A small maker sells drone kits through a web shop to hobby pilots who fly long distances by the picture from an onboard camera. They need a bare frame for a quadcopter with four-inch propellers, and they fit their own motors, electronics, camera and battery. The propellers must stay out of the picture. Pilots land in wet grass, crash often and mend the aircraft in the field, so a broken arm must come off without disturbing the electronics. With everything fitted, the aircraft must stay in the class below 250 g.

The maker routes sheet, machines light metal and moulds small soft parts. It stocks no carbon fibre sheet, and its printer can't run flexible plastics.

| Need | Target or limit |
|---|---|
| Volume | 1,000 a year |
| Works cost | 40 euros a kit, tools spread over three years |
| Propellers | 101.6 mm across; at least 5 mm between tips |
| Camera | 19 or 20 mm wide, M2 side screws; tilt 0 to 30°; no propeller within a 120° horizontal view |
| Take-off mass | below 250 g with 194 g of fitted parts |
| Thrust | 4 N per motor |
| Travel case pocket, propellers and battery off | 200 x 200 x 45 mm |
| Motors | M2 on 9 and 12 mm circles |
| Controller | M2 on 20 or 25.5 mm squares; up to 12 mm high |
| Video transmitter | same hole squares; up to 30 x 30 x 14 mm |
| Battery | up to 65 mm long; XT30 plug, 25 N to unplug |
| GPS module | 15 x 15 mm; level in cruise, 35° nose down |
| Video antenna | stem of 3 to 4 mm |
| Action camera | light; 3 mm finger, M3 pivot |
| Arm change | one hand key, body stays closed |

---

Positions are from the middle of the controller's hole pattern: x to the left, y aft.

**1. What the brief leaves for the frame**

- Mass: 250 − 194 = 56 g for the whole frame.
- Thrust: 4 x 4 = 16 N against 2.45 N of weight, so a full-throttle pull loads the frame at about 6.5 g.
- The plug is pulled by hand with 25 N, more than all four motors give together.
- Crashes have no set force. I answer them with separate arms and soft tips. Whether these are enough isn't shown; drop tests at full mass must settle it.

**2. Getting the propellers out of the picture**

A plain X with motors 108 mm apart is the simplest plan. With the camera pivot 78 mm ahead of the rotors' middle, its front discs leave only about 110° clear, and the brief asks for 120°.

I turn the front arms almost sideways, 5° forward of abeam, and sweep the rear arms 49.3° aft. The motors sit 57 mm and 81.3 mm from their inner screws, at (±69.5, −25.6) and (±65.8, 82.2).

- Same-side motors are 107.9 mm apart, so the tips clear by 107.9 − 101.6 = 6.3 mm.
- Seen from the camera's pivot, 131° is clear. Tilting the camera up changes this by a few degrees, since the discs lie slightly above it.
- The front discs pass 2.0 mm outside the top plate in plan.

**3. One low bay, with the boards in a row**

Stacking transmitter on controller needs 12 + 14 mm and about 2 mm of air, a 28 mm bay. The frame would then be 46.7 mm high, too tall for the case. Placed one behind the other, the boards fit a 20 mm bay and the frame is 38.7 mm high.

The transmitter is centred at y = 44.2. A 30 mm unit ends 2.2 mm ahead of the tail holders' sleeves. The battery lies on the roof at y = 31, near the rotors' middle at y = 28.3.

**4. Arms that come out alone**

A lower plate with all four arms in one piece saves screws, but one broken tip scraps it and empties the body. I clamp separate arms between two 1.5 mm plates, with two M2 screws 8 mm apart at each root.

The inner screw runs on into a standoff, and the outer one into a press nut. Both come out downward with a 1.3 mm key, and the arm is drawn out along its length. The top screws still hold the standoffs.

**5. Arm material against stiffness**

Carbon sheet is the stiff choice, but this shop doesn't stock it and the cost aim is tight. Arms of phenolic laminate, 3.5 mm thick, would bring the kit to about 61 g, though, 5 g over its share. So the arms are 2 mm carbon sheet, bought in. On 30 cm² of arms that saves 30 x (0.35 x 1.4 − 0.2 x 1.6) = 5.1 g, and the lower guards, shorter screws and lower camera plates save about 1.4 g more.

- The rear arm is the worst. Its moment at the outer screw is at most 4 x 73.3 = 293 N mm. The section there is 7.8 − 2.1 = 5.7 mm wide, so the stress is 293 / (5.7 x 2² / 6) = 77 MPa, against roughly 400 MPa for woven carbon sheet.
- Its tip bends 4 x 69³ / (3 x 55,000 x 4.9) = 1.6 mm, and perhaps 3 mm with the give of the plates.

The arm is strong enough but soft. Sheet of 2.5 mm would halve the bend, but it would add 30 x 0.05 x 1.6 = 2.4 g, and the budget has only 1.8 g left.

**6. A metal cage for the camera**

The camera plates need M2 threads in their edges, where laminate would split between its layers. They are 7075 aluminium, 4 mm thick, which leaves 1 mm beside each thread.

Silicone pads on their inner faces stand 19.7 mm apart. A 20 mm camera squeezes each 0.9 mm pad by 0.15 mm, and the side screws draw the pads in on a 19 mm camera. Friction holds the tilt, so there is no hinge to make.

**7. Soft parts that need few screws**

Tips, nose and tail want a tough, stretchy plastic. The printer can't run it, so these pieces are moulded in TPU.

- Guards snap over the arm tips. The two outer motor screws clamp them, and the frame stands on them.
- The nose skid hooks behind the plate's corners and hangs 0.5 mm off flat ground.
- The GPS holder, antenna mount and plug holder slide down the two tail posts. Their heights add up to 7.5 + 6.5 + 6.2 = 20.2 mm in a 20 mm bay, so the top plate clamps all three.
- The action camera base shares four screws with the top plate. A 1 mm shoulder on each bears on the plate, so the soft base isn't part of the frame's clamp.

**8. Holding the battery plug**

A plug on a loose lead can reach a propeller. I hold it in a tube behind the deck, facing aft and 27° up. A lip 0.8 mm thick round its rim takes the pull: 25 / (30.8 x 0.8) = 1.0 MPa in shear. A step on the antenna mount takes the push of plugging in.

Pilots who prefer a loose lead can pass it through an 11 x 6 mm opening in the top plate. That puts the plug back within a propeller's reach, so the kit's leaflet must tell them to strap lead and plug down with the battery, leaving no loop. Motor wires run along the arms under tape, with a layer beneath them too, since carbon conducts.

**9. Where the cost aim decides**

- Each arm outline serves both sides, turned over.
- One camera plate serves left and right.
- All the kit's screws are M2.
- The plates' laminate is a stocked sheet; only the arms' carbon is bought in.

The soft parts' moulds are the largest tooling cost at this volume.

**Making**

- Plates: routed phenolic laminate. The two lower plates are cut underside up and the top plate roof up, so that their countersinks need no second set-up.
- Arms: routed from 2 mm woven carbon sheet under extraction, since the dust harms lungs and shorts electronics.
- Camera plates: milled, tapped and anodised.
- Standoffs: turned from 4 mm 6061 bar, tapped and anodised.
- Dampers: compression moulded silicone.
- Guards, skid, camera base and tail holders: injection moulded TPU.
- Battery pad: die-cut adhesive rubber, 1.5 mm thick. The four screws behind the camera base are countersunk, flush with the plate. Button heads, 1.3 mm high, would leave a gap of only 0.2 mm, kept by soft rubber, and a crash could drive a head into a lithium pack and set it alight.
- Bought: M2 press nuts and class 12.9 screws with threadlocker. The bright ones are zinc flake coated, because electroplating can embrittle that grade.

**Assembly**

1. Press four nuts into the middle plate.
2. Lay the arms between the middle and bottom plates; drive the outer screws.
3. Fit the inner and tail screws and the six standoffs.
4. Press the dampers into the camera plates; screw these to the nose.
5. Push on the skid from the front; snap on the guards.
6. Slide the GPS holder, antenna mount and plug holder down the tail posts. The pilot's plug, with its leads on, goes into its holder first.
7. Fit the top plate, then the camera base, then the battery pad.

For service, the tail holders come out only after the top plate's eight screws. The skid must come off to reach the front camera plate screws.

**Check against the brief**

| Target | Verdict |
|---|---|
| 1,000 a year | Not shown; the routing, milling and moulding hours per kit have to be worked out |
| Works cost | Not costed; served by the choices in 9, but the bought-in carbon sheet will strain the 40 euros. Sheet, moulds and labour must be priced before release |
| Tip gap 5 mm | 6.3 mm as drawn, but not assured: 0.1 mm of play at root screws 8 mm apart can bring the tips (53 + 77.3 x cos 49.3°) x 0.1 / 8 = 1.3 mm nearer. That leaves 5.0 mm and nothing for routing errors, so the rear arms need 2 mm more length, which widens the gap by 1.5 mm |
| 120° view | Met, 131° with the camera level and over 120° at 30° of tilt |
| Camera fit, tilt 0 to 30° | To be tested with real cameras; laid out for 0 to 35°. A body 20 mm high that reaches 5 mm before and behind its screws sweeps √(10² + 5²) = 11.2 mm, and the lower screw hole has 11.8 mm above it and 11.7 mm below |
| Below 250 g with 194 g fitted | Not shown, only estimated. Plates 14.4, arms 9.6, camera plates 8.3, standoffs 3.3, soft parts 13.2, screws and nuts 5.4 add up to 54.2 g, and 194 + 54.2 = 248.2 g. That is so close that a kit must be weighed; if it is too heavy, the camera plates need larger windows |
| 4 N per motor | To be tested; arm stress 77 MPa, tip bend up to about 3 mm |
| Case pocket | Met for the bare frame, about 170 x 159 x 39 mm; to be tested with the pilot's antenna in its tube |
| Motor patterns | Met, slots span both circles. Screws meant for thicker arms can reach the windings through 2 mm and short them, so the kit's leaflet must tell pilots to check their length. The outer two also clamp 0.6 mm of TPU, which creeps and lets them slacken; the guards still lack the hard bushes that would prevent it |
| Controller | Met, both squares; 20 mm bay |
| Transmitter | Met, 2.2 mm to spare behind |
| Battery length | Met, room for 75 mm |
| 25 N unplugging | To be tested; lip at 1.0 MPa |
| GPS module | Met, tray at 35° |
| Antenna stem 3 to 4 mm | To be tested; a slit 2.8 mm bore springs open |
| Action camera | Met for fit: 3.4 mm gap, 3.4 mm pivot hole |
| Arm change | Met for the frame, two root screws and one key; the pilot's motor has its own screws to move over |
| Wet grass | To be tested; cut laminate edges take up damp, and wet carbon speeds corrosion of the screws through the arms. The edges need sealing lacquer, and the blackened screws, which rust soonest, need zinc flake too; neither is in the model yet |

The soft arms are the main trade-off. They may let vibration reach the gyro, which only flight will show. If it does, the arms must go to 2.5 mm sheet, and about 1 g must come off elsewhere, since the guards and camera plates grow taller with them. The 2 mm carbon arms ease this but don't cure it: their tips still bend 1.6 mm, where 3.5 mm laminate would bend 4 x 69³ / (3 x 8,000 x 26) = 2.1 mm.

I won't release the frame until a kit on the scales stays below 56 g.

design.py (build123d, millimetres) builds the pieces and their assembly, and ends with product, the parts list, where each made piece names the folder of its shop programs. Its other words: bodies: what moves as one, the first standing still; joins: how the copies of a body hold; joints: a tree, each at 0 in the pose drawn; order: each copy with the way it comes from, and how far; show: about six seconds of the product at work; carries: the load of its use; yearly: how many are made in a year; spec: the ratings, loads, sizes and flows of such a product; tools: tool points with their payload.

FILE: design.py
"""Frame kit of a 4-inch long-range deadcat quadcopter. The nose points to -y, the left side is +x."""
import math

from build123d import *


# ---- Heights of the stack ----
PLATE_T = 1.5
ARM_T = 2
FOOT_H = 3.5
BAY_H = 20
Z_ARM = FOOT_H
Z_BOTTOM = Z_ARM - PLATE_T
Z_MIDDLE = Z_ARM + ARM_T
Z_DECK = Z_MIDDLE + PLATE_T
Z_TOP = Z_DECK + BAY_H
Z_ROOF = Z_TOP + PLATE_T

# ---- M2 fasteners ----
M2, M2_PITCH = 2, 0.4
M2_CORE = M2 - M2_PITCH
CLEAR_D = 2.2
ROOT_HOLE_D = 2.1  # close fit, against play in the arms
SINK_D = 4
FLAT_HEAD_D, FLAT_HEAD_RIM = 3.8, 0.1
BUTTON_D, BUTTON_H, BUTTON_RIM = 3.5, 1.3, 0.3
SHOULDER_D, SHOULDER_H, WAFER_D, WAFER_H = 3.5, 1, 5.5, 0.8  # the shoulder clamps the top plate, the head holds the soft base
KEY_AF, KEY_DEPTH = 1.3, 0.8
SHORT_SCREW, NUT_SCREW, POST_SCREW = 5, 6, 10  # lengths
NUT_D, NUT_H, NUT_SHANK_D, NUT_SHANK_H = 4.5, 1.5, 3.28, 1.3
NUT_HOLE_D = 3.2  # reamed; the shank's knurl is drawn plain, at its crests

# ---- Standoffs and screw places, on the left side ----
POST_D, POST_BREAK, POST_THREAD = 4, 0.2, 6.5
POST_X, POST_Y = 12.75, 20.6
TAIL_X, TAIL_Y = 10.2, 64.8
CAGE_FRONT_Y = -51.5  # under the skid
CAGE_REAR_Y = -41
CAGE_TOP_Y = -46.5

# ---- Arms: the origin is the motor's axis, +x points outward, the tip leans to +y ----
FRONT_SWEEP, FRONT_LENGTH = -5, 57  # length: inner screw to motor
REAR_SWEEP, REAR_LENGTH = 49.3, 81.3
ROOT_PITCH = 8
ROOT_HALF, NECK_HALF, NECK_X = 4, 3.3, -12
ROOT_GAP = 0.2  # each front root ends this far from the centre line
REAR_ROOT = [(-2, ROOT_HALF), (-6.5, 1.5)]  # from the inner screw; clears the controller's screw heads
PAD = [(-4.8, -8.5), (0, -5.9), (4.3, -8.1), (6, -7.4), (15, 4.2), (14.2, 6.3), (11.4, 7.9), (7.7, 6.3), (4.3, 8.1), (0, 5.9), (-4.8, 8.5)]
PAD_R, NECK_R = 1.6, 6
SHAFT_HOLE_D = 4.4
MOTOR_CIRCLES = (9, 12)  # motor standards 9 mm and 12 mm, M2

# ---- Plates: left halves of the outlines, from nose to tail ----
OUTLINE_R = 1.5
WINDOW_R = 0.8
LOBE_HALF, LOBE_CORNER = 4.3, 1.8
BOTTOM_LOBE, MIDDLE_LOBE = 14.2, 12.3  # reach along the arm from the inner screw
BOARD_SQUARES = (20, 25.5)  # controller and transmitter standards 20 x 20 and 25.5 x 25.5, M2
BOARD_HEAD_D = 3.9  # passes an M2 button head
VIDEO_Y = 44.2
WAIST = [(19, -17), (17.3, -15), (17.3, -10.5), (13, -6), (13, 6), (17.3, 10.5), (17.3, 19.3)]
NOSE = [(6, -51.5), (9.5, -54.8), (14.6, -54.8), (16.3, -52.4), (16.3, -47.5), (14.2, -45)]
BOTTOM_NECK = [(15.4, -42.5), (15.4, -39.3), (13, -36.5), (13, -31), (16.3, -25.3)]
BOTTOM_END = [(13.9, 28.5), (9, 28.5), (7, 29.8)]
BOTTOM_CENTRE_WINDOWS = [
    [(4.5, -49), (5.3, -46.7), (0, -41.4)],
    [(0, -32.9), (6, -28.6), (8.8, -24.6)],
    [(9.3, -18.4), (4, -13.7)],
    [(4.5, 13), (8.2, 16.4)],
    [(7, 18.8), (7, 25.2)],
]
BOTTOM_SIDE_WINDOWS = [[(2, -38.3), (6, -42.6), (7.8, -38), (8.3, -31.2), (2, -36)]]
CROSS_WINDOW = [(1.8, 2), (9.3, 2), (9.3, 4.7), (6.3, 5.8), (4.8, 8), (4.6, 10), (1.8, 10)]  # four, round the controller's centre
MIDDLE_FRONT = [(9, -24.6)]
MIDDLE_TAIL = [(15.2, 33.6), (11.8, 37.5), (11.8, 48), (15.3, 52), (15.3, 60), (14.3, 66), (12, 69.3), (7.5, 69.3), (3.5, 65.5)]
MIDDLE_CENTRE_WINDOWS = [
    [(7, 19.5), (7, 27.6)],  # capacitor
    [(5, 55.2), (8, 59), (7, 62)],
]
MIDDLE_SIDE_WINDOWS = [
    [(1.7, -10), (4.8, -10), (8.3, -4.5), (8.3, -1.7), (1.7, -1.7)],
    [(3, 1.7), (8.3, 1.7), (8.3, 4.5), (6, 7.5), (3, 7.5)],
    [(1.7, 30), (5, 30), (9, 38), (9, 48), (6.5, 51.2), (1.7, 51.2)],
]
TOP_NOTCH = [(6, -43.5), (9, -50.5)]
TOP_EDGE = [(15, -50.5), (16.7, -48.5), (16.7, -44.8), (14.3, -40), (14.3, -31), (16.7, -26.5), (16.7, -18.5), (13.2, -13.5), (13.2, 12),
            (16.7, 17), (16.7, 22.5), (13.2, 27), (13.2, 57), (14.3, 59.5), (14.3, 66), (12, 68.8)]
TOP_TAIL_NOTCH = [(6.7, 68.8), (6.7, 63.5), (4.7, 61.5)]  # rear lead cutout; keeps the plate's edge off the plug's solder joints
DECK_CENTRE_WINDOW = [(3, 13), (5.5, 17), (5.5, 24.5), (0, 29.3)]
DECK_SIDE_WINDOWS = [
    [(2.5, -7), (6, -7), (8.5, -3.5), (8.5, 9), (2.5, 6)],
    [(2.5, 32.5), (8.5, 28), (8.5, 41), (5.5, 44.5), (2.5, 44.5)],
]
TOP_CENTRE_WINDOWS = [
    [(5.5, -25), (5.5, -19)],  # front lead cutout, which passes an XT30 plug
    DECK_CENTRE_WINDOW,
]
TOP_SIDE_WINDOWS = [
    [(10.2, -42), (10.2, -32), (8.2, -32), (6.8, -35)],
    [(3, -16), (8.5, -16), (8.5, -10), (3, -12.5)],
    *DECK_SIDE_WINDOWS,
    [(2.5, 53), (8.3, 48.5), (8.3, 56), (2.5, 56)],
]

# ---- Camera plates and dampers: (y, height above the bottom plate) ----
CHEEK_T, CHEEK_BEVEL, CHEEK_THREAD = 4, 0.7, 4.2
CHEEK_H = Z_TOP - Z_ARM
CHEEK_R, CHEEK_WINDOW_R = 2, 1.1
CHEEK_FRONT = [(-54.5, 0), (-60.5, 7.3), (-60.5, 16.7), (-54.5, CHEEK_H + PLATE_T), (-53, CHEEK_H + PLATE_T)]
CHEEK_STEP = (-51.5, CHEEK_H)
CHEEK_BACK = [(-32, CHEEK_H), (-32, 21.5), (-34, 17), (-40.8, 9), (-38, 5.5), (-38, 0)]
CHEEK_WINDOWS = [
    [(-58.2, 8), (-54.6, 3.6), (-52.7, 7.8), (-58.2, 16.4)],
    [(-57.8, 16.5), (-54.8, 15.7), (-49.5, 19), (-49.5, 21.1), (-53.4, 21.9)],
]
SCREW_STUD = [(-55.6, 14), (-51, 8.2), (-47.1, 11), (-47.5, 16.2), (-49, 17.7)]
OVAL_STUD = ((-41.4, 17.2), 7, 4.8, -20)  # centre, length, width, slant
LOW_STUD = ((-47, 4.4), 4.6, 2.3, -25)
OVAL_HOLLOW, OVAL_HOLLOW_DEPTH = (3.8, 2), 3
STUD_H, LOW_STUD_H, STUD_SQUEEZE, STUD_LEAD_IN = 4, 3.6, 0.2, 0.5  # squeeze a side
CAMERA_GAP = 19.7  # micro camera standard: one of 20 mm squeezes the pads by a sixth; the screws of one of 19 mm draw them in
DAMPER_T = POST_X - CHEEK_T / 2 - CAMERA_GAP / 2
DAMPER = [(-58.2, 13.6), (-49.8, 1.8), (-43.6, 1.8), (-41.7, 9.5), (-35.4, 18.5), (-38.7, 22.5), (-44.7, 22.3), (-50.7, 19.7)]
DAMPER_R, DAMPER_EDGE = 2.5, 0.5
CAMERA_HOLES, CAMERA_HOLE_D = [(-49.9, 15.1), (-49.6, 11.7)], 1.8  # for M2 side screws; on the lower one a 20 mm camera tilts 0 to 35 degrees, the upper one is for bodies up to 13 mm high
DAMPER_GROOVE, DAMPER_GROOVE_DEPTH = ((-53, 12.6), 5.5, 1.3, -55), 0.3

# ---- Guards, skid, base and tail pieces ----
SQUEEZE = 0.1  # a boot's pocket is this much lower than what it grips, and as much smaller on each side
LEAD_IN = 0.5

# ---- Arm guards, in the arm's frame, z from its underside ----
GUARD_LIP, GUARD_DRAFT = 0.7, 1
MOTOR_BASE_D, RIM_START = 16.8, 3  # the rim stays clear of the base of an 1804 motor
GUARD_WALL, GUARD_FLOOR, GUARD_RIM = 1.3, 1, 1.1
GUARD_START = 1.8
GUARD_RECESS, GUARD_SHAFT_ROOM = 4.4, 4.8
GUARD_SEAT = 0.6  # the floor of each recess, which an outer motor screw's head clamps to the arm
FOOT_TOP = [(4.2, 0), (7, -3), (8, -6.3), (15.8, 4.1), (15, 6.8), (11.5, 8.6), (7.2, 4.6)]
FOOT_SOLE = [(6.8, 1.4), (8.4, -0.8), (10.4, -1.6), (13.4, 2), (13.2, 5), (11.3, 5.6), (7.8, 3.4)]

# ---- Nose skid ----
SKID_T, SKID_RIM, SKID_X = 1.5, 1.1, 17.5
SKID = [(6, -52.9), (9.1, -56), (15.2, -56), (SKID_X, -52.8), (SKID_X, -47.1), (15.6, -44.8), (11, -44.8), (6, -47.5)]
SKID_BOOT_X, SKID_HOOK_Y = 7, -46.7  # each boot covers a lobe of the nose on both sides of the camera plate, and hooks behind it
SKID_CHEEK_ROOM = CHEEK_T + 0.2

# ---- Action camera base ----
BASE_T, BASE_SEAT, BASE_EAR = 2, SHOULDER_H + 2 * SQUEEZE, 3
BASE = [(6, -43.5), (8.6, -49.7), (16, -49.7), (16, -44.5), (11, -40), (11, -29), (16, -24.5), (16, -17.4), (9.3, -17.4), (6.5, -27.5)]
FINGER_T, FINGER_GAP, FINGER_R, FINGER_Y, FINGER_Z, FINGER_FOOT = 3, 3.4, 3.8, -35, 6.4, 11
PIVOT_D = 3.4  # M3 pivot of a light action camera's cradle

# ---- Tail pieces: y from the tail posts, z from the underside of each one's sleeves ----
SLEEVE_D, SLEEVE_BORE, SLEEVE_MOUTH = 6.8, POST_D - SQUEEZE, 4.5  # a push fit on the posts
GPS_H, MAST_H = 7.5, 6.5
PLUG_H = BAY_H - GPS_H - MAST_H
STACK_SQUEEZE = 0.2  # the top sleeves stand proud of the posts, so that the top plate clamps all three pieces
EYE_X = (8.3, 12)
EYE_SIDE = [(0, 0), (5.4, 0), (5.4, -5), (11.5, -5), (14, -2.5), (14, 2.5), (5, GPS_H), (0, GPS_H)]
EYE_AT, EYE_D = (9.9, -1.2), 4.4  # receiver's T antenna
TRAY_END, TRAY_TILT = (25.3, -6.3), 35  # the heel stays off flat ground
TRAY_SIZE, TRAY_FLOOR, TRAY_CORNER = 18, 1.3, 1.2
TRAY_HEEL, TRAY_BLEND = 2.5, 5
GPS_POCKET, GPS_DEPTH = 15 - 2 * SQUEEZE, 4.4  # push fit for a 15 x 15 GPS module
GPS_RAMP, GPS_RAMP_ANGLE = 1.2, 15  # lead-in
TRAY_WALL = (TRAY_SIZE - GPS_POCKET) / 2
TRAY_WINDOW, TRAY_WINDOW_CORNER = 6.5, 2.5
TRAY_WEB = [(11, -4.6), (21.5, -3.1), (12.2, 3.4), (11, 3.4)]

# ---- Antenna tube and battery plug: along the tube from its root, and up from its axis ----
MAST_FRONT, MAST_KEEL = -0.4, 1.8
MAST_BRIDGE = [(TAIL_X, MAST_FRONT), (TAIL_X, 3), (5, 6)]
MAST_AT, MAST_TILT, MAST_LENGTH, MAST_AF = (2, 2), 27, 29, 6.5
MAST_BORE, MAST_SLIT, MAST_SPINE = 2.8, 1.2, 1.1  # the slit tube springs open about its spine on an antenna stem of 3 to 4 mm
MAST_MOUTH, MAST_MOUTH_ANGLE = 4.6, 40  # lead-in
XT30, XT30_LENGTH = (10.2, 5.2), 9.5  # XT30 standard, housing of the male plug
PLUG_AT = (7.5, 7.2)  # middle of the housing's back: behind the battery's deck, facing aft over the antenna
PLUG_WALL, PLUG_CORNER = 1.2, 0.4
PLUG_WAY_IN = XT30[0] + 0.4  # between the webs; from here the pocket narrows to grip the housing
PLUG_LIP, PLUG_LIP_T = 0.5, 0.8  # all round the housing's rim: takes the pull of unplugging
PLUG_WEB_END = 13
STOP_W, STOP_LAP = 8, 1  # step on the antenna mount, under the plug's leads: takes the push of plugging in
TONGUE_T, TONGUE_LAP, TONGUE_TOP = 1.8, 4.2, 2  # its tongue stands between the two solder cups

# ---- Battery pad ----
GRIP_T, GRIP_R = 1.5, 2
GRIP = [(9, -10.5), (11.8, -7.5), (11.8, 14.5), (9.8, 17.5), (9.8, 23), (11.8, 26), (11.8, 45), (9, 48)]


def both_sides(half):
    """A symmetric polygon from its left half."""
    return half + [(-x, y) for x, y in reversed(half) if x]


def with_twins(polygons):
    return [side for p in polygons for side in (p, [(-x, y) for x, y in reversed(p)])]


def pairs(*points):
    return [(side * x, y) for x, y in points for side in (1, -1)]


def on_arm(front, along, across=0):
    """A place on a left arm, measured from its inner screw; across is positive aft."""
    sweep = math.radians(FRONT_SWEEP if front else REAR_SWEEP)
    return (POST_X + along * math.cos(sweep) - across * math.sin(sweep),
            (-POST_Y if front else POST_Y) + along * math.sin(sweep) + across * math.cos(sweep))


def on_mast(along, up):
    """A place (y, z) on the antenna mount."""
    tilt = math.radians(MAST_TILT)
    return (MAST_AT[0] + along * math.cos(tilt) - up * math.sin(tilt), MAST_AT[1] + along * math.sin(tilt) + up * math.cos(tilt))


def on_tray(forward, up):
    """A place (y, z) on the GPS holder, measured from the low end of its tray's underside."""
    tilt = math.radians(TRAY_TILT)
    return (TRAY_END[0] - forward * math.cos(tilt) + up * math.sin(tilt), TRAY_END[1] + forward * math.sin(tilt) + up * math.cos(tilt))


def lobe(front, reach):
    return [on_arm(front, reach - LOBE_CORNER, -LOBE_HALF), on_arm(front, reach, LOBE_CORNER - LOBE_HALF),
            on_arm(front, reach, LOBE_HALF - LOBE_CORNER), on_arm(front, reach - LOBE_CORNER, LOBE_HALF)]


FRONT_POSTS = pairs(on_arm(True, 0))
REAR_POSTS = pairs(on_arm(False, 0))
TAIL_POSTS = pairs((TAIL_X, TAIL_Y))
NUTS = pairs(on_arm(True, ROOT_PITCH), on_arm(False, ROOT_PITCH))
CAGE_FRONTS, CAGE_REARS, CAGE_TOPS = (pairs((POST_X, y)) for y in (CAGE_FRONT_Y, CAGE_REAR_Y, CAGE_TOP_Y))
VIDEO_HOLES = pairs(*[(s / 2, VIDEO_Y + end * s / 2) for s in BOARD_SQUARES for end in (-1, 1)])
MOTOR_SLOT = tuple(d / 2 for d in MOTOR_CIRCLES)
BOARD_SLOT = tuple(s / math.sqrt(2) for s in BOARD_SQUARES)

BOTTOM_OUTLINE = both_sides(NOSE + BOTTOM_NECK + lobe(True, BOTTOM_LOBE) + WAIST + lobe(False, BOTTOM_LOBE) + BOTTOM_END)
BOTTOM_WINDOWS = [*map(both_sides, BOTTOM_CENTRE_WINDOWS), *with_twins([*BOTTOM_SIDE_WINDOWS, CROSS_WINDOW, [(x, -y) for x, y in reversed(CROSS_WINDOW)]])]
MIDDLE_OUTLINE = both_sides(MIDDLE_FRONT + lobe(True, MIDDLE_LOBE) + WAIST + lobe(False, MIDDLE_LOBE) + MIDDLE_TAIL)
MIDDLE_WINDOWS = [*map(both_sides, MIDDLE_CENTRE_WINDOWS), *with_twins(MIDDLE_SIDE_WINDOWS)]
TOP_OUTLINE = both_sides(TOP_NOTCH + TOP_EDGE + TOP_TAIL_NOTCH)
TOP_WINDOWS = [*map(both_sides, TOP_CENTRE_WINDOWS), *with_twins(TOP_SIDE_WINDOWS)]
GRIP_WINDOWS = [both_sides(DECK_CENTRE_WINDOW), *with_twins(DECK_SIDE_WINDOWS)]


def rounded(points, radius):
    """A polygon with rounded corners."""
    with BuildSketch(mode=Mode.PRIVATE) as shape:
        Polygon(*points, align=None)
        fillet(shape.vertices(), radius)
    return shape.sketch


def oval(centre, length, width, slant, grow=0):
    with BuildSketch(mode=Mode.PRIVATE) as shape:
        with Locations(centre):
            SlotOverall(length + 2 * grow, width + 2 * grow, rotation=slant)
    return shape.sketch


def diagonal_slots(radii, width):
    """Four radial slots at 45 degrees, which take two hole patterns."""
    with BuildSketch(mode=Mode.PRIVATE) as shape:
        with PolarLocations(sum(radii) / 2, 4, 45):
            SlotCenterToCenter(radii[1] - radii[0], width)
    return shape.sketch


def plate_shape(outline, windows, outline_r=OUTLINE_R):
    with BuildSketch(mode=Mode.PRIVATE) as shape:
        add(rounded(outline, outline_r))
        for window in windows:
            add(rounded(window, WINDOW_R), mode=Mode.SUBTRACT)
    return shape.sketch


def make_bottom_plate():
    with BuildPart() as plate:
        extrude(plate_shape(BOTTOM_OUTLINE, BOTTOM_WINDOWS), PLATE_T)
        extrude(diagonal_slots(BOARD_SLOT, BOARD_HEAD_D), PLATE_T, mode=Mode.SUBTRACT)
        with Locations(*[Location(p, (180, 0, 0)) for p in FRONT_POSTS + REAR_POSTS + NUTS + CAGE_FRONTS]):
            CounterSinkHole(ROOT_HOLE_D / 2, SINK_D / 2, counter_sink_angle=90)
        with Locations(*CAGE_REARS):
            Hole(ROOT_HOLE_D / 2)
    return plate.part


def make_middle_plate():
    with BuildPart() as plate:
        extrude(plate_shape(MIDDLE_OUTLINE, MIDDLE_WINDOWS), PLATE_T)
        extrude(diagonal_slots(BOARD_SLOT, CLEAR_D), PLATE_T, mode=Mode.SUBTRACT)
        with Locations(*FRONT_POSTS, *REAR_POSTS, *VIDEO_HOLES):
            Hole(ROOT_HOLE_D / 2)
        with Locations(*NUTS):
            Hole(NUT_HOLE_D / 2)
        with Locations(*[Location(p, (180, 0, 0)) for p in TAIL_POSTS]):
            CounterSinkHole(ROOT_HOLE_D / 2, SINK_D / 2, counter_sink_angle=90)
    return plate.part


def make_top_plate():
    with BuildPart() as plate:
        extrude(plate_shape(TOP_OUTLINE, TOP_WINDOWS), PLATE_T)
        with Locations(*CAGE_TOPS, *FRONT_POSTS):
            Hole(CLEAR_D / 2)
        with Locations(*[(x, y, PLATE_T) for x, y in REAR_POSTS + TAIL_POSTS]):  # flush under the battery
            CounterSinkHole(CLEAR_D / 2, SINK_D / 2, counter_sink_angle=90)
    return plate.part


def arm_outline(front):
    length = FRONT_LENGTH if front else REAR_LENGTH
    if front:
        sweep = math.radians(FRONT_SWEEP)
        root = [(-(POST_X - ROOT_GAP) / math.cos(sweep) - y * math.tan(sweep), y) for y in (ROOT_HALF, -ROOT_HALF)]
    else:
        root = REAR_ROOT + [(x, -y) for x, y in reversed(REAR_ROOT)]
    with BuildSketch(mode=Mode.PRIVATE) as shape:
        Polygon(*[(x - length, y) for x, y in root], (NECK_X, -NECK_HALF), *PAD, (NECK_X, NECK_HALF), align=None)
        neck = shape.vertices().filter_by_position(Axis.X, NECK_X - 1, NECK_X + 1)
        fillet([v for v in shape.vertices() if v not in neck], PAD_R)
        fillet(shape.vertices().filter_by_position(Axis.X, NECK_X - 1, NECK_X + 1), NECK_R)
    return shape.sketch


def root_holes(front):
    length = FRONT_LENGTH if front else REAR_LENGTH
    return [(-length, 0), (ROOT_PITCH - length, 0)]


def arm(front):
    """The same arm serves both sides, turned over."""
    with BuildPart() as blade:
        extrude(arm_outline(front), ARM_T)
        extrude(diagonal_slots(MOTOR_SLOT, CLEAR_D), ARM_T, mode=Mode.SUBTRACT)
        Hole(SHAFT_HOLE_D / 2)
        with Locations(*root_holes(front)):
            Hole(ROOT_HOLE_D / 2)
    return blade.part


def make_front_arm():
    return arm(True)


def make_rear_arm():
    return arm(False)


def cheek_outline():
    with BuildSketch(mode=Mode.PRIVATE) as shape:
        Polygon(*reversed([*CHEEK_FRONT, CHEEK_STEP, *CHEEK_BACK]), align=None)
        soft_corners = [CHEEK_STEP, *CHEEK_BACK[1:-1]]
        fillet([v for v in shape.vertices() if any(math.dist((v.X, v.Y), p) < 0.01 for p in soft_corners)], CHEEK_R)
    return shape.sketch


def cheek_openings():
    return [*(rounded(w, CHEEK_WINDOW_R) for w in [*CHEEK_WINDOWS, SCREW_STUD]), oval(*OVAL_STUD), oval(*LOW_STUD)]


def is_bevelled(edge):
    """The front and back edges of a camera plate are bevelled; its foot and the top plate's seat stay square."""
    middle = edge @ 0.5
    return middle.Z > 0.01 and not (middle.Y > CHEEK_FRONT[-1][0] and middle.Z > CHEEK_H - 0.01)


def make_camera_plate():
    with BuildPart() as cheek:
        extrude(Plane.YZ * cheek_outline(), CHEEK_T / 2, both=True)
        chamfer([e for face in cheek.faces().filter_by(Axis.X) for e in face.edges() if is_bevelled(e)], CHEEK_BEVEL)
        for opening in cheek_openings():
            extrude(Plane.YZ * opening, CHEEK_T / 2, both=True, mode=Mode.SUBTRACT)
        with Locations(Location((0, CAGE_FRONT_Y, 0), (180, 0, 0)), Location((0, CAGE_REAR_Y, 0), (180, 0, 0)), (0, CAGE_TOP_Y, CHEEK_H)):
            Hole(M2 / 2, CHEEK_THREAD)
            Hole(M2_CORE / 2, CHEEK_THREAD + 2 * M2_PITCH)
    return cheek.part


def make_left_damper():
    """The pad lies on the camera plate's inner face, x = 0, and its studs fill the plate's windows."""
    with BuildPart() as damper:
        extrude(Plane.YZ * rounded(DAMPER, DAMPER_R), DAMPER_T, dir=(-1, 0, 0))
        fillet(damper.faces().sort_by(Axis.X)[0].edges(), DAMPER_EDGE)
        with BuildSketch(Plane.YZ):
            add(rounded(SCREW_STUD, CHEEK_WINDOW_R))
            offset(amount=STUD_SQUEEZE)
            add(oval(*OVAL_STUD, grow=STUD_SQUEEZE))
        extrude(amount=STUD_H)
        extrude(Plane.YZ * oval(*LOW_STUD, grow=STUD_SQUEEZE), LOW_STUD_H)
        chamfer(damper.edges().filter_by_position(Axis.X, LOW_STUD_H - 0.1, STUD_H + 0.1), STUD_LEAD_IN)
        extrude(Plane.YZ.offset(STUD_H) * oval(OVAL_STUD[0], *OVAL_HOLLOW, OVAL_STUD[3]), -OVAL_HOLLOW_DEPTH, mode=Mode.SUBTRACT)
        extrude(Plane.YZ.offset(-DAMPER_T) * oval(*DAMPER_GROOVE), DAMPER_GROOVE_DEPTH, mode=Mode.SUBTRACT)
        with Locations(Plane.YZ):
            with Locations(*CAMERA_HOLES):
                Hole(CAMERA_HOLE_D / 2)
    return damper.part


def make_right_damper():
    return mirror(make_left_damper(), Plane.YZ)


def make_standoff():
    with BuildPart() as post:
        Cylinder(POST_D / 2, BAY_H, align=(Align.CENTER, Align.CENTER, Align.MIN))
        chamfer(post.edges().filter_by(GeomType.CIRCLE), POST_BREAK)
        with Locations((0, 0, BAY_H), Location((0, 0, 0), (180, 0, 0))):
            Hole(M2 / 2, POST_THREAD)
            Hole(M2_CORE / 2, POST_THREAD + 3 * M2_PITCH)
    return post.part


def tip_shape(grow, start=GUARD_START / 2):
    """The outer half of the motor pad, grown or shrunk."""
    with BuildSketch(mode=Mode.PRIVATE) as shape:
        add(rounded(PAD, PAD_R))
        offset(amount=grow)
        split(bisect_by=Plane.YZ.offset(start))
    return shape.sketch


def make_guard_a():
    """A tight boot round the arm's tip, with a lip over it, a faceted foot, and a seat for each of the two outer motor screws."""
    seat = ARM_T - SQUEEZE
    top = seat + GUARD_RIM
    lean = (top + GUARD_FLOOR) * math.tan(math.radians(GUARD_DRAFT))
    with BuildPart() as guard:
        loft([Plane.XY.offset(-GUARD_FLOOR) * tip_shape(GUARD_WALL - SQUEEZE + lean, GUARD_START - lean),
              Plane.XY.offset(top) * tip_shape(GUARD_WALL - SQUEEZE, GUARD_START)], ruled=True)
        extrude(tip_shape(-SQUEEZE), seat, dir=(0, 0, 1), mode=Mode.SUBTRACT)
        extrude(tip_shape(-GUARD_LIP), top, dir=(0, 0, 1), mode=Mode.SUBTRACT)
        loft([Plane.XY.offset(top - LEAD_IN) * tip_shape(-GUARD_LIP), Plane.XY.offset(top) * tip_shape(LEAD_IN - GUARD_LIP)], ruled=True, mode=Mode.SUBTRACT)
        with BuildSketch(Plane.XY.offset(seat - SQUEEZE)):
            Circle(MOTOR_BASE_D / 2)
            Rectangle(2 * RIM_START, 2 * MOTOR_BASE_D)
        extrude(amount=top, mode=Mode.SUBTRACT)
        for z, corners in ((-GUARD_FLOOR, FOOT_TOP), (-FOOT_H, FOOT_SOLE)):
            with BuildSketch(Plane.XY.offset(z)):
                Polygon(*corners, align=None)
        loft(ruled=True)
        extrude(diagonal_slots((0, MOTOR_SLOT[1]), GUARD_RECESS), -FOOT_H, mode=Mode.SUBTRACT)
        with BuildSketch():
            add(diagonal_slots((0, MOTOR_SLOT[1]), GUARD_RECESS))
            split(bisect_by=Plane.YZ.offset(GUARD_START / 2))
            add(diagonal_slots(MOTOR_SLOT, CLEAR_D), mode=Mode.SUBTRACT)
            Circle(GUARD_SHAFT_ROOM / 2, mode=Mode.SUBTRACT)
        extrude(amount=-GUARD_SEAT)
    return guard.part


def make_guard_b():
    return mirror(make_guard_a(), Plane.XZ)


def make_nose_skid():
    """A strap under the nose, z = 0 at the bottom plate's underside; its two boots are pushed over the lobes from the front."""
    (_, notch_y), (_, front_y) = NOSE[:2]
    seat, depth = PLATE_T - SQUEEZE, SKID_HOOK_Y - front_y
    with BuildPart() as skid:
        extrude(rounded(both_sides(SKID), OUTLINE_R), -SKID_T)
        with BuildSketch() as boot:
            add(rounded(both_sides(SKID), OUTLINE_R))
            split(bisect_by=Plane.YZ.offset(SKID_BOOT_X))
            split(bisect_by=Plane.XZ.offset(-SKID_HOOK_Y))
        extrude(amount=seat)
        extrude(offset(rounded(BOTTOM_OUTLINE, OUTLINE_R), -SQUEEZE, mode=Mode.PRIVATE), seat, dir=(0, 0, 1), mode=Mode.SUBTRACT)
        with BuildSketch(Plane.XY.offset(seat)):
            add(boot.sketch)
            with Locations((POST_X, front_y)):
                Rectangle(SKID_CHEEK_ROOM, 3 * depth, mode=Mode.SUBTRACT)
                Rectangle(SKID_X, depth, align=(Align.MIN, Align.MAX), mode=Mode.SUBTRACT)
            with Locations((POST_X, notch_y)):  # room for the camera to tilt
                Rectangle(POST_X, depth, align=(Align.MAX, Align.MIN), mode=Mode.SUBTRACT)
        extrude(amount=SKID_RIM)
        lips = skid.faces().filter_by(lambda f: f.normal_at().Z < -0.99 and f.center().Z > 0)
        chamfer([lip.edges().sort_by(Axis.Y)[-1] for lip in lips], LEAD_IN)
        mirror(about=Plane.YZ)
    return skid.part


def make_camera_base():
    with BuildPart() as base:
        extrude(rounded(both_sides(BASE), OUTLINE_R), BASE_SEAT)
        with BuildSketch():
            add(rounded(both_sides(BASE), OUTLINE_R))
            split(bisect_by=Plane.ZX.offset(CAGE_TOP_Y + BASE_EAR))
            split(bisect_by=Plane.XZ.offset(POST_Y + BASE_EAR))
        extrude(amount=BASE_T)
        with BuildSketch(Plane.YZ.offset(FINGER_GAP / 2), Plane.YZ.offset(-FINGER_GAP / 2 - FINGER_T)):
            with Locations((FINGER_Y, FINGER_Z)):
                Circle(FINGER_R)
            Polygon((FINGER_Y - FINGER_FOOT / 2, BASE_T), (FINGER_Y + FINGER_FOOT / 2, BASE_T),
                    (FINGER_Y + FINGER_R, FINGER_Z), (FINGER_Y - FINGER_R, FINGER_Z), align=None)
            with Locations((FINGER_Y, FINGER_Z)):
                Circle(PIVOT_D / 2, mode=Mode.SUBTRACT)
        extrude(amount=FINGER_T)
        with Locations(*CAGE_TOPS, *FRONT_POSTS):
            Hole(SHOULDER_D / 2)
    return base.part


def sleeves(diameter):
    with BuildSketch(mode=Mode.PRIVATE) as shape:
        with Locations(*pairs((TAIL_X, 0))):
            Circle(diameter / 2)
    return shape.sketch


def post_bores(height):
    """What the tail posts take out of a holder, with a lead-in below."""
    with BuildPart(mode=Mode.PRIVATE) as bores:
        extrude(sleeves(SLEEVE_BORE), height)
        with Locations(*pairs((TAIL_X, 0))):
            Cone(SLEEVE_MOUTH / 2, SLEEVE_BORE / 2, (SLEEVE_MOUTH - SLEEVE_BORE) / 2, align=(Align.CENTER, Align.CENTER, Align.MIN))
    return bores.part


def make_gps_holder():
    """Two sleeves, two eyes for the receiver's antenna, and a tray that leans aft and ends in a flat heel."""
    rim = TRAY_FLOOR + GPS_DEPTH
    tray = Plane(origin=(0, *on_tray(TRAY_SIZE / 2, 0))).rotated((-TRAY_TILT, 0, 0))
    with BuildPart() as holder:
        with BuildSketch(Plane.YZ) as side:
            Polygon(TRAY_END, (TRAY_END[0] + TRAY_HEEL, TRAY_END[1]), on_tray(0, rim), on_tray(TRAY_SIZE, rim), on_tray(TRAY_SIZE, 0), align=None)
            fillet(side.vertices().sort_by_distance((*TRAY_END, 0))[0], TRAY_BLEND)
        extrude(amount=TRAY_SIZE / 2, both=True)
        chamfer(holder.faces().sort_by(Axis.Y)[-1].edges().filter_by(Axis.X, reverse=True), TRAY_CORNER)
        with BuildSketch(Plane.YZ.offset(EYE_X[0])):
            Polygon(*EYE_SIDE, align=None)
        extrude(amount=EYE_X[1] - EYE_X[0])
        with BuildSketch(Plane.YZ.offset(GPS_POCKET / 2)):
            Polygon(*TRAY_WEB, align=None)
        extrude(amount=TRAY_WALL)
        mirror(about=Plane.YZ)
        extrude(sleeves(SLEEVE_D), GPS_H)
        with BuildSketch(tray.offset(TRAY_FLOOR)):
            Rectangle(GPS_POCKET, GPS_POCKET)
        extrude(amount=GPS_DEPTH, mode=Mode.SUBTRACT)
        for up, flare in ((rim - GPS_RAMP, 0), (rim, 2 * GPS_RAMP * math.tan(math.radians(GPS_RAMP_ANGLE)))):
            with BuildSketch(tray.offset(up)):
                Rectangle(GPS_POCKET + flare, GPS_POCKET + flare)
        loft(mode=Mode.SUBTRACT)
        with BuildSketch(tray) as window:
            with Locations((0, -GPS_POCKET / 2)):
                Rectangle(GPS_POCKET, TRAY_WINDOW, align=(Align.CENTER, Align.MIN))
            chamfer(window.vertices().group_by(Axis.Y)[-1], TRAY_WINDOW_CORNER)
        extrude(amount=TRAY_FLOOR, mode=Mode.SUBTRACT)
        add(post_bores(GPS_H), mode=Mode.SUBTRACT)
        with Locations(Plane.YZ):
            with Locations(EYE_AT):
                Hole(EYE_D / 2)
    return holder.part


def across_mast(along, up=0, z=0):
    """The plane square to the antenna tube, with y upward; z is where the piece's own origin lies above the antenna mount's."""
    tilt = math.radians(MAST_TILT)
    return Plane(Vector(0, *on_mast(along, up)) - Vector(0, 0, z), x_dir=(-1, 0, 0), z_dir=(0, math.cos(tilt), math.sin(tilt)))


def make_antenna_mount():
    """A bridge between the tail posts, with a slit, six-sided tube for the video antenna and, on its root, the stop behind the battery plug."""
    back, under = PLUG_AT[0], PLUG_AT[1] - XT30[1] / 2
    with BuildPart() as mount:
        with BuildSketch(across_mast(-MAST_AF)):
            RegularPolygon(MAST_AF / 2, 6, major_radius=False)
        extrude(amount=MAST_AF + MAST_LENGTH)
        with BuildSketch(across_mast(back)):
            Rectangle(STOP_W, under + STOP_LAP, align=(Align.CENTER, Align.MIN))
        extrude(amount=-MAST_AF - back)
        split(bisect_by=Plane.ZX.offset(MAST_FRONT))
        split(bisect_by=Plane.XY.offset(-MAST_KEEL))
        with BuildSketch(Plane.YZ):
            Polygon(on_mast(TONGUE_TOP / 2, under + STOP_LAP), on_mast(back, under + STOP_LAP),
                    on_mast(back, under + TONGUE_LAP), on_mast(back - TONGUE_TOP, under + TONGUE_LAP), align=None)
        extrude(amount=TONGUE_T / 2, both=True)
        with BuildSketch():
            Polygon(*both_sides(MAST_BRIDGE), align=None)
        extrude(amount=MAST_H)
        extrude(sleeves(SLEEVE_D), MAST_H)
        add(post_bores(MAST_H), mode=Mode.SUBTRACT)
        with Locations(across_mast(MAST_LENGTH)):
            CounterSinkHole(MAST_BORE / 2, MAST_MOUTH / 2, counter_sink_angle=MAST_MOUTH_ANGLE)
        with BuildSketch(across_mast(back, MAST_SPINE - MAST_AF / 2)):
            Rectangle(MAST_SLIT, MAST_AF, align=(Align.CENTER, Align.MIN))
        extrude(amount=MAST_LENGTH, mode=Mode.SUBTRACT)
    return mount.part


def make_plug_holder():
    """A closed tube for the XT30 plug, on two webs. The plug, with its leads on, is pushed in from the front up to the lip;
    as the holder slides down the posts, the stop on the antenna mount comes in behind it."""
    back = across_mast(*PLUG_AT, MAST_H)
    rim = back.offset(XT30_LENGTH)
    width, height = (size + 2 * PLUG_WALL for size in XT30)
    with BuildPart() as holder:
        with BuildSketch():
            Polygon(*both_sides([(TAIL_X, 0), (TAIL_X + SLEEVE_D / 3, SLEEVE_D / 3), (width / 2, PLUG_WEB_END)]), align=None)
        extrude(amount=PLUG_H)
        split(bisect_by=Plane(across_mast(0, PLUG_AT[1] - height / 2, MAST_H).origin, z_dir=back.y_dir))
        with BuildSketch(rim.offset(PLUG_LIP_T)) as tube:
            Rectangle(width, height)
            chamfer(tube.vertices().group_by(Axis.Y)[-1], PLUG_CORNER)
        extrude(amount=-MAST_LENGTH)
        split(bisect_by=Plane.ZX)
        split(bisect_by=Plane.XY)
        extrude(sleeves(SLEEVE_D), PLUG_H + STACK_SQUEEZE)
        add(post_bores(PLUG_H + STACK_SQUEEZE), mode=Mode.SUBTRACT)
        with BuildSketch(back):
            Rectangle(PLUG_WAY_IN, 2 * height)
        extrude(amount=-MAST_LENGTH, mode=Mode.SUBTRACT)
        for plane, grow in ((back, PLUG_WAY_IN - XT30[0]), (back.offset(2 * LEAD_IN), 0), (rim, -SQUEEZE)):
            with BuildSketch(plane):
                Rectangle(XT30[0] + grow, XT30[1] + grow)
        loft(ruled=True, mode=Mode.SUBTRACT)
        with BuildSketch(rim):
            Rectangle(XT30[0] - 2 * PLUG_LIP, XT30[1] - 2 * PLUG_LIP)
        extrude(amount=PLUG_LIP_T, mode=Mode.SUBTRACT)
    return holder.part


def make_battery_pad():
    with BuildPart() as pad:
        extrude(plate_shape(both_sides(GRIP), GRIP_WINDOWS, GRIP_R), GRIP_T)
    return pad.part


def make_flat_screw(length):
    cone = FLAT_HEAD_RIM + (FLAT_HEAD_D - M2) / 2
    with BuildPart() as screw:
        with BuildSketch(Plane.XZ):
            Polygon((0, 0), (0, -length), (M2_CORE / 2, -length), (M2 / 2, M2_PITCH / 2 - length), (M2 / 2, -cone),
                    (FLAT_HEAD_D / 2, -FLAT_HEAD_RIM), (FLAT_HEAD_D / 2, 0), align=None)
        revolve(axis=Axis.Z)
        with BuildSketch():
            RegularPolygon(KEY_AF / 2, 6, major_radius=False)
        extrude(amount=-KEY_DEPTH, mode=Mode.SUBTRACT)
    return screw.part


def make_button_screw(length):
    with BuildPart() as screw:
        with BuildSketch(Plane.XZ):
            with BuildLine():
                Polyline((M2 / 2, BUTTON_H), (0, BUTTON_H), (0, -length), (M2_CORE / 2, -length), (M2 / 2, M2_PITCH / 2 - length),
                         (M2 / 2, 0), (BUTTON_D / 2, 0), (BUTTON_D / 2, BUTTON_RIM))
                RadiusArc((M2 / 2, BUTTON_H), (BUTTON_D / 2, BUTTON_RIM), BUTTON_D / 2)
            make_face()
        revolve(axis=Axis.Z)
        with BuildSketch(Plane.XY.offset(BUTTON_H)):
            RegularPolygon(KEY_AF / 2, 6, major_radius=False)
        extrude(amount=-KEY_DEPTH, mode=Mode.SUBTRACT)
    return screw.part


def make_shoulder_screw(length):
    """z = 0 at the shoulder's face."""
    top = SHOULDER_H + WAFER_H
    with BuildPart() as screw:
        with BuildSketch(Plane.XZ):
            Polygon((0, top), (0, -length), (M2_CORE / 2, -length), (M2 / 2, M2_PITCH / 2 - length), (M2 / 2, 0), (SHOULDER_D / 2, 0),
                    (SHOULDER_D / 2, SHOULDER_H), (WAFER_D / 2, SHOULDER_H), (WAFER_D / 2, top), align=None)
        revolve(axis=Axis.Z)
        fillet(screw.edges().sort_by(Axis.Z)[-1], WAFER_H / 2)
        with BuildSketch(Plane.XY.offset(top)):
            RegularPolygon(KEY_AF / 2, 6, major_radius=False)
        extrude(amount=-KEY_DEPTH, mode=Mode.SUBTRACT)
    return screw.part


def make_press_nut():
    with BuildPart() as nut:
        Cylinder(NUT_D / 2, NUT_H, align=(Align.CENTER, Align.CENTER, Align.MIN))
        chamfer(nut.edges().sort_by(Axis.Z)[-1], POST_BREAK)
        Cylinder(NUT_SHANK_D / 2, NUT_SHANK_H, align=(Align.CENTER, Align.CENTER, Align.MAX))
        Hole(M2 / 2)
    return nut.part


def heading(front, side):
    sweep = FRONT_SWEEP if front else REAR_SWEEP
    return sweep if side > 0 else 180 - sweep


def motor_place(front, side):
    x, y = on_arm(front, FRONT_LENGTH if front else REAR_LENGTH)
    return Location((side * x, y, Z_ARM), (0, 0, heading(front, side)))

TURNED_OVER = Location((0, 0, ARM_T), (180, 0, 0))
FROM_BELOW = (180, 0, 0)

if __name__ == "__main__":
    front_arm, rear_arm, cheek, standoff = make_front_arm(), make_rear_arm(), make_camera_plate(), make_standoff()
    guard_a, guard_b, press_nut = make_guard_a(), make_guard_b(), make_press_nut()
    nut_screw, post_screw, flat_screw = (make_flat_screw(n) for n in (NUT_SCREW, POST_SCREW, SHORT_SCREW))
    button_screw, base_screw = make_button_screw(SHORT_SCREW), make_shoulder_screw(SHORT_SCREW)
    assembly = Compound(children=[
        Location((0, 0, Z_BOTTOM)) * make_bottom_plate(),  # Bottom plate-1
        Location((0, 0, Z_MIDDLE)) * make_middle_plate(),  # Middle plate-1
        Location((0, 0, Z_TOP)) * make_top_plate(),  # Top plate-1
        motor_place(True, 1) * TURNED_OVER * front_arm,  # Front arm-1
        motor_place(True, -1) * front_arm,  # Front arm-2
        motor_place(False, 1) * rear_arm,  # Rear arm-1
        motor_place(False, -1) * TURNED_OVER * rear_arm,  # Rear arm-2
        motor_place(True, -1) * guard_a,  # Guard A-1
        motor_place(False, 1) * guard_a,  # Guard A-2
        motor_place(True, 1) * guard_b,  # Guard B-1
        motor_place(False, -1) * guard_b,  # Guard B-2
        Location((POST_X, 0, Z_ARM)) * cheek,  # Camera plate-1
        Location((-POST_X, 0, Z_ARM)) * cheek,  # Camera plate-2
        Location((POST_X - CHEEK_T / 2, 0, Z_ARM)) * make_left_damper(),  # Left damper-1
        Location((CHEEK_T / 2 - POST_X, 0, Z_ARM)) * make_right_damper(),  # Right damper-1
        Location((0, 0, Z_BOTTOM)) * make_nose_skid(),  # Nose skid-1
        Location((0, 0, Z_ROOF)) * make_camera_base(),  # Camera base-1
        Location((0, TAIL_Y, Z_DECK)) * make_gps_holder(),  # GPS holder-1
        Location((0, TAIL_Y, Z_DECK + GPS_H)) * make_antenna_mount(),  # Antenna mount-1
        Location((0, TAIL_Y, Z_DECK + GPS_H + MAST_H)) * make_plug_holder(),  # Plug holder-1
        Location((0, 0, Z_ROOF)) * make_battery_pad(),  # Battery pad-1
        *[Location((x, y, Z_DECK)) * standoff for x, y in FRONT_POSTS + REAR_POSTS + TAIL_POSTS],  # Standoff
        *[Location((x, y, Z_DECK)) * press_nut for x, y in NUTS],  # Press nut
        *[Location((x, y, Z_BOTTOM), FROM_BELOW) * nut_screw for x, y in NUTS],  # Outer arm screw
        *[Location((x, y, Z_BOTTOM), FROM_BELOW) * post_screw for x, y in FRONT_POSTS + REAR_POSTS],  # Inner arm screw
        *[Location((x, y, z), FROM_BELOW) * flat_screw for places, z in ((CAGE_FRONTS, Z_BOTTOM), (TAIL_POSTS, Z_MIDDLE)) for x, y in places],  # Flat screw
        *[Location((x, y, Z_BOTTOM), FROM_BELOW) * button_screw for x, y in CAGE_REARS],  # Cage screw
        *[Location((x, y, Z_ROOF)) * flat_screw for x, y in REAR_POSTS + TAIL_POSTS],  # Top screw
        *[Location((x, y, Z_ROOF)) * base_screw for x, y in CAGE_TOPS + FRONT_POSTS],  # Base screw
    ])


def copies(name, *numbers):
    return [f"{name}-{n}" for n in numbers]


def thread(male, start, end):
    return {"male": male, "d": M2, "pitch": M2_PITCH, "from": list(start), "to": list(end)}


def bought_screw(head, length, finish):
    start = -(FLAT_HEAD_RIM + (FLAT_HEAD_D - M2) / 2) if head == "countersunk" else 0
    return {"bought": f"{head} hexagon socket screw M2x{length}, class 12.9, with threadlocker patch", "material": "alloy steel 42CrMo4", "finish": finish,
            "threads": [thread(True, (0, 0, start), (0, 0, -length))]}


def made(folder, material, finish, **more):
    return {"folder": folder, "material": material, "finish": finish, **more}


def arm_change(name, front, side):
    """A broken arm is changed by itself: its two screws come out, then it is drawn from between the plates."""
    turn = math.radians(heading(front, side))
    screws = {}
    for place, along, length in (("inner", 0, POST_SCREW), ("outer", ROOT_PITCH, NUT_SCREW)):
        x, y = on_arm(front, along)
        screws[f"{name} {place} screw"] = ([side * x, y, Z_BOTTOM], unscrewed(length))
    return [
        *({"name": screw, "type": "screw", "on": "frame", "moves": screw, "at": at, "axis": DOWN, "pitch": M2_PITCH,
           "range": [0, angle], "comes_out": True, "lifted": True} for screw, (at, angle) in screws.items()),
        {"name": f"{name} arm", "type": "slide", "on": "frame", "moves": f"{name} arm", "at": list(motor_place(front, side).position),
         "axis": [math.cos(turn), math.sin(turn), 0], "range": [0, ARM_DRAW], "comes_out": True, "lifted": True,
         "after": {screw: angle for screw, (_, angle) in screws.items()}},
    ]


def unscrewed(length):
    return 360 * (length + 1) / M2_PITCH


# The kit is sold bare: motors, propellers, camera, boards, leads and battery are the buyer's, so it has no drives.
# The four rotor axes and the camera's tilt turn in those parts; the frame gives them their pads and holes.
PAYLOAD_KG = 0.194  # up to a take-off mass of 250 g
BATTERY_Y = 31  # near the middle of the four rotors; a pack of up to 75 mm ends ahead of the plug holder
THRUST = 4  # N, an 1804 motor with a 4-inch propeller at full throttle
UNPLUG = 25  # N, to part a new XT30 pair
PLUG_RIM = across_mast(*PLUG_AT).offset(XT30_LENGTH)
ARM_DRAW = 35  # the longest root lies 27 deep between the plates
ARMS = {  # front, side, arm, guard
    "front left": (True, 1, "Front arm-1", "Guard B-1"), "front right": (True, -1, "Front arm-2", "Guard A-1"),
    "rear left": (False, 1, "Rear arm-1", "Guard A-2"), "rear right": (False, -1, "Rear arm-2", "Guard B-2"),
}
SCREWS_OUT = {f"{name} {place} screw": unscrewed(length) for name in ARMS for place, length in (("inner", POST_SCREW), ("outer", NUT_SCREW))}
ARMS_OUT = {f"{name} arm": ARM_DRAW for name in ARMS}

LAMINATE = "phenolic laminate"
CARBON, BLACK_TPU, ANODISED, YELLOW = "#403e41 plastic", "#2c2c2e plastic", "dark grey anodised aluminium", "#e6cf1a plastic"
ZINC_FLAKE = "zinc flake steel"  # ISO 10683, 4 um: the bright screws are class 12.9, which electroplating embrittles
UP, DOWN = [0, 0, 1], [0, 0, -1]

product = {
    "name": "4-inch long-range deadcat quadcopter frame",
    "yearly": 1000,
    "pieces": {
        "Bottom plate": made("bottom_plate", LAMINATE, CARBON),
        "Middle plate": made("middle_plate", LAMINATE, CARBON),
        "Top plate": made("top_plate", LAMINATE, CARBON),
        "Front arm": made("front_arm", "carbon fibre", CARBON),
        "Rear arm": made("rear_arm", "carbon fibre", CARBON),
        "Camera plate": made("camera_plate", "aluminium 7075-T6", ANODISED, threads=[
            *(thread(False, (0, y, 0), (0, y, CHEEK_THREAD)) for y in (CAGE_FRONT_Y, CAGE_REAR_Y)),
            thread(False, (0, CAGE_TOP_Y, CHEEK_H), (0, CAGE_TOP_Y, CHEEK_H - CHEEK_THREAD))]),
        "Standoff": made("standoff", "aluminium 6061-T6", ANODISED, threads=[
            thread(False, (0, 0, 0), (0, 0, POST_THREAD)), thread(False, (0, 0, BAY_H), (0, 0, BAY_H - POST_THREAD))]),
        "Left damper": made("left_damper", "silicone", YELLOW),
        "Right damper": made("right_damper", "silicone", YELLOW),
        "Guard A": made("guard_a", "TPU", BLACK_TPU),
        "Guard B": made("guard_b", "TPU", BLACK_TPU),
        "Nose skid": made("nose_skid", "TPU", BLACK_TPU),
        "Camera base": made("camera_base", "TPU", BLACK_TPU),
        "GPS holder": made("gps_holder", "TPU", BLACK_TPU),
        "Antenna mount": made("antenna_mount", "TPU", BLACK_TPU),
        "Plug holder": made("plug_holder", "TPU", BLACK_TPU),
        "Battery pad": made("battery_pad", "rubber", "black rubber"),
        "Press nut": {"bought": "knurled press nut M2 for laminate", "material": "mild steel S235", "finish": "zinc steel",
                      "threads": [thread(False, (0, 0, -NUT_SHANK_H), (0, 0, NUT_H))]},
        "Outer arm screw": bought_screw("countersunk", NUT_SCREW, ZINC_FLAKE),
        "Inner arm screw": bought_screw("countersunk", POST_SCREW, ZINC_FLAKE),
        "Flat screw": bought_screw("countersunk", SHORT_SCREW, ZINC_FLAKE),
        "Cage screw": bought_screw("button head", SHORT_SCREW, "blackened steel"),
        "Top screw": bought_screw("countersunk", SHORT_SCREW, "blackened steel"),
        "Base screw": bought_screw(f"wafer head, shoulder {SHOULDER_D} x {SHOULDER_H},", SHORT_SCREW, "blackened steel"),
    },
    "bodies": {
        "frame": ["Bottom plate-1"],
        **{f"{name} arm": [blade, guard] for name, (_, _, blade, guard) in ARMS.items()},
        **{f"{name} inner screw": [f"Inner arm screw-{n}"] for n, name in enumerate(ARMS, 1)},
        **{f"{name} outer screw": [f"Outer arm screw-{n}"] for n, name in enumerate(ARMS, 1)},
    },
    "joints": [joint for name, (front, side, _, _) in ARMS.items() for joint in arm_change(name, front, side)],
    "joins": [
        *([nut, "Middle plate-1", "press"] for nut in copies("Press nut", 1, 2, 3, 4)),
        ["Left damper-1", "Camera plate-1", "press"], ["Right damper-1", "Camera plate-2", "press"],
        *([guard, blade, "snap"] for _, _, blade, guard in ARMS.values()),
        ["Nose skid-1", "Bottom plate-1", "snap"],
        *([holder, post, "press"] for holder in ("GPS holder-1", "Antenna mount-1", "Plug holder-1") for post in copies("Standoff", 5, 6)),
        ["Battery pad-1", "Top plate-1", "glue"],  # its own adhesive backing
    ],
    "order": [
        {"put": ["Middle plate-1"]},
        {"put": copies("Press nut", 1, 2, 3, 4), "from": UP, "travel": 10},
        {"put": ["Front arm-1", "Rear arm-1", "Rear arm-2"], "from": DOWN, "travel": 15},
        {"put": ["Front arm-2"], "from": DOWN, "travel": 15},
        {"put": ["Bottom plate-1"], "from": DOWN, "travel": 15},
        {"put": copies("Outer arm screw", 1, 2, 3, 4), "from": DOWN, "travel": 15},
        {"put": copies("Inner arm screw", 1, 2, 3, 4) + copies("Flat screw", 3, 4), "from": DOWN, "travel": 20},
        {"put": copies("Standoff", 1, 2, 3, 4, 5, 6), "from": UP, "travel": 15},
        {"group": "left cheek", "steps": [{"put": ["Camera plate-1"]}, {"put": ["Left damper-1"], "from": [-1, 0, 0], "travel": 10}]},
        {"put": ["@left cheek"], "from": UP, "travel": 30},
        {"group": "right cheek", "steps": [{"put": ["Camera plate-2"]}, {"put": ["Right damper-1"], "from": [1, 0, 0], "travel": 10}]},
        {"put": ["@right cheek"], "from": UP, "travel": 30},
        {"put": copies("Flat screw", 1, 2) + copies("Cage screw", 1, 2), "from": DOWN, "travel": 12},
        {"put": ["Nose skid-1"], "from": [0, -1, 0], "travel": 20},
        {"put": copies("Guard A", 1, 2) + copies("Guard B", 1, 2), "from": DOWN, "travel": 12},
        {"put": ["GPS holder-1"], "from": UP, "travel": 30},
        {"put": ["Antenna mount-1"], "from": UP, "travel": 25},
        {"put": ["Plug holder-1"], "from": UP, "travel": 20},
        {"put": ["Top plate-1"], "from": UP, "travel": 15},
        {"put": copies("Top screw", 1, 2, 3, 4), "from": UP, "travel": 12},
        {"put": ["Camera base-1"], "from": UP, "travel": 12},
        {"put": copies("Base screw", 1, 2, 3, 4), "from": UP, "travel": 15},
        {"put": ["Battery pad-1"], "from": UP, "travel": 12},
    ],
    "show": [
        {"move": SCREWS_OUT, "seconds": 1.5}, {"move": ARMS_OUT, "seconds": 1.5},
        {"move": dict.fromkeys(ARMS_OUT, 0), "seconds": 1.5}, {"move": dict.fromkeys(SCREWS_OUT, 0), "seconds": 1.5},
    ],
    "tools": [{"on": "Battery pad-1", "at": [0, BATTERY_Y, Z_ROOF + GRIP_T], "payload_kg": PAYLOAD_KG}],
    "carries": [{"on": ["Battery pad-1"], "newtons": round(9.81 * PAYLOAD_KG, 1)}],
    "spec": {
        "grams": 54,
        "loads": [
            *({"on": blade, "newtons": THRUST, "way": UP, "at": list(motor_place(front, side).position)} for front, side, blade, _ in ARMS.values()),
            {"on": "Plug holder-1", "newtons": UNPLUG, "way": list(PLUG_RIM.z_dir), "at": list(PLUG_RIM.origin + Vector(0, TAIL_Y, Z_DECK + GPS_H))},
        ],
    },
}
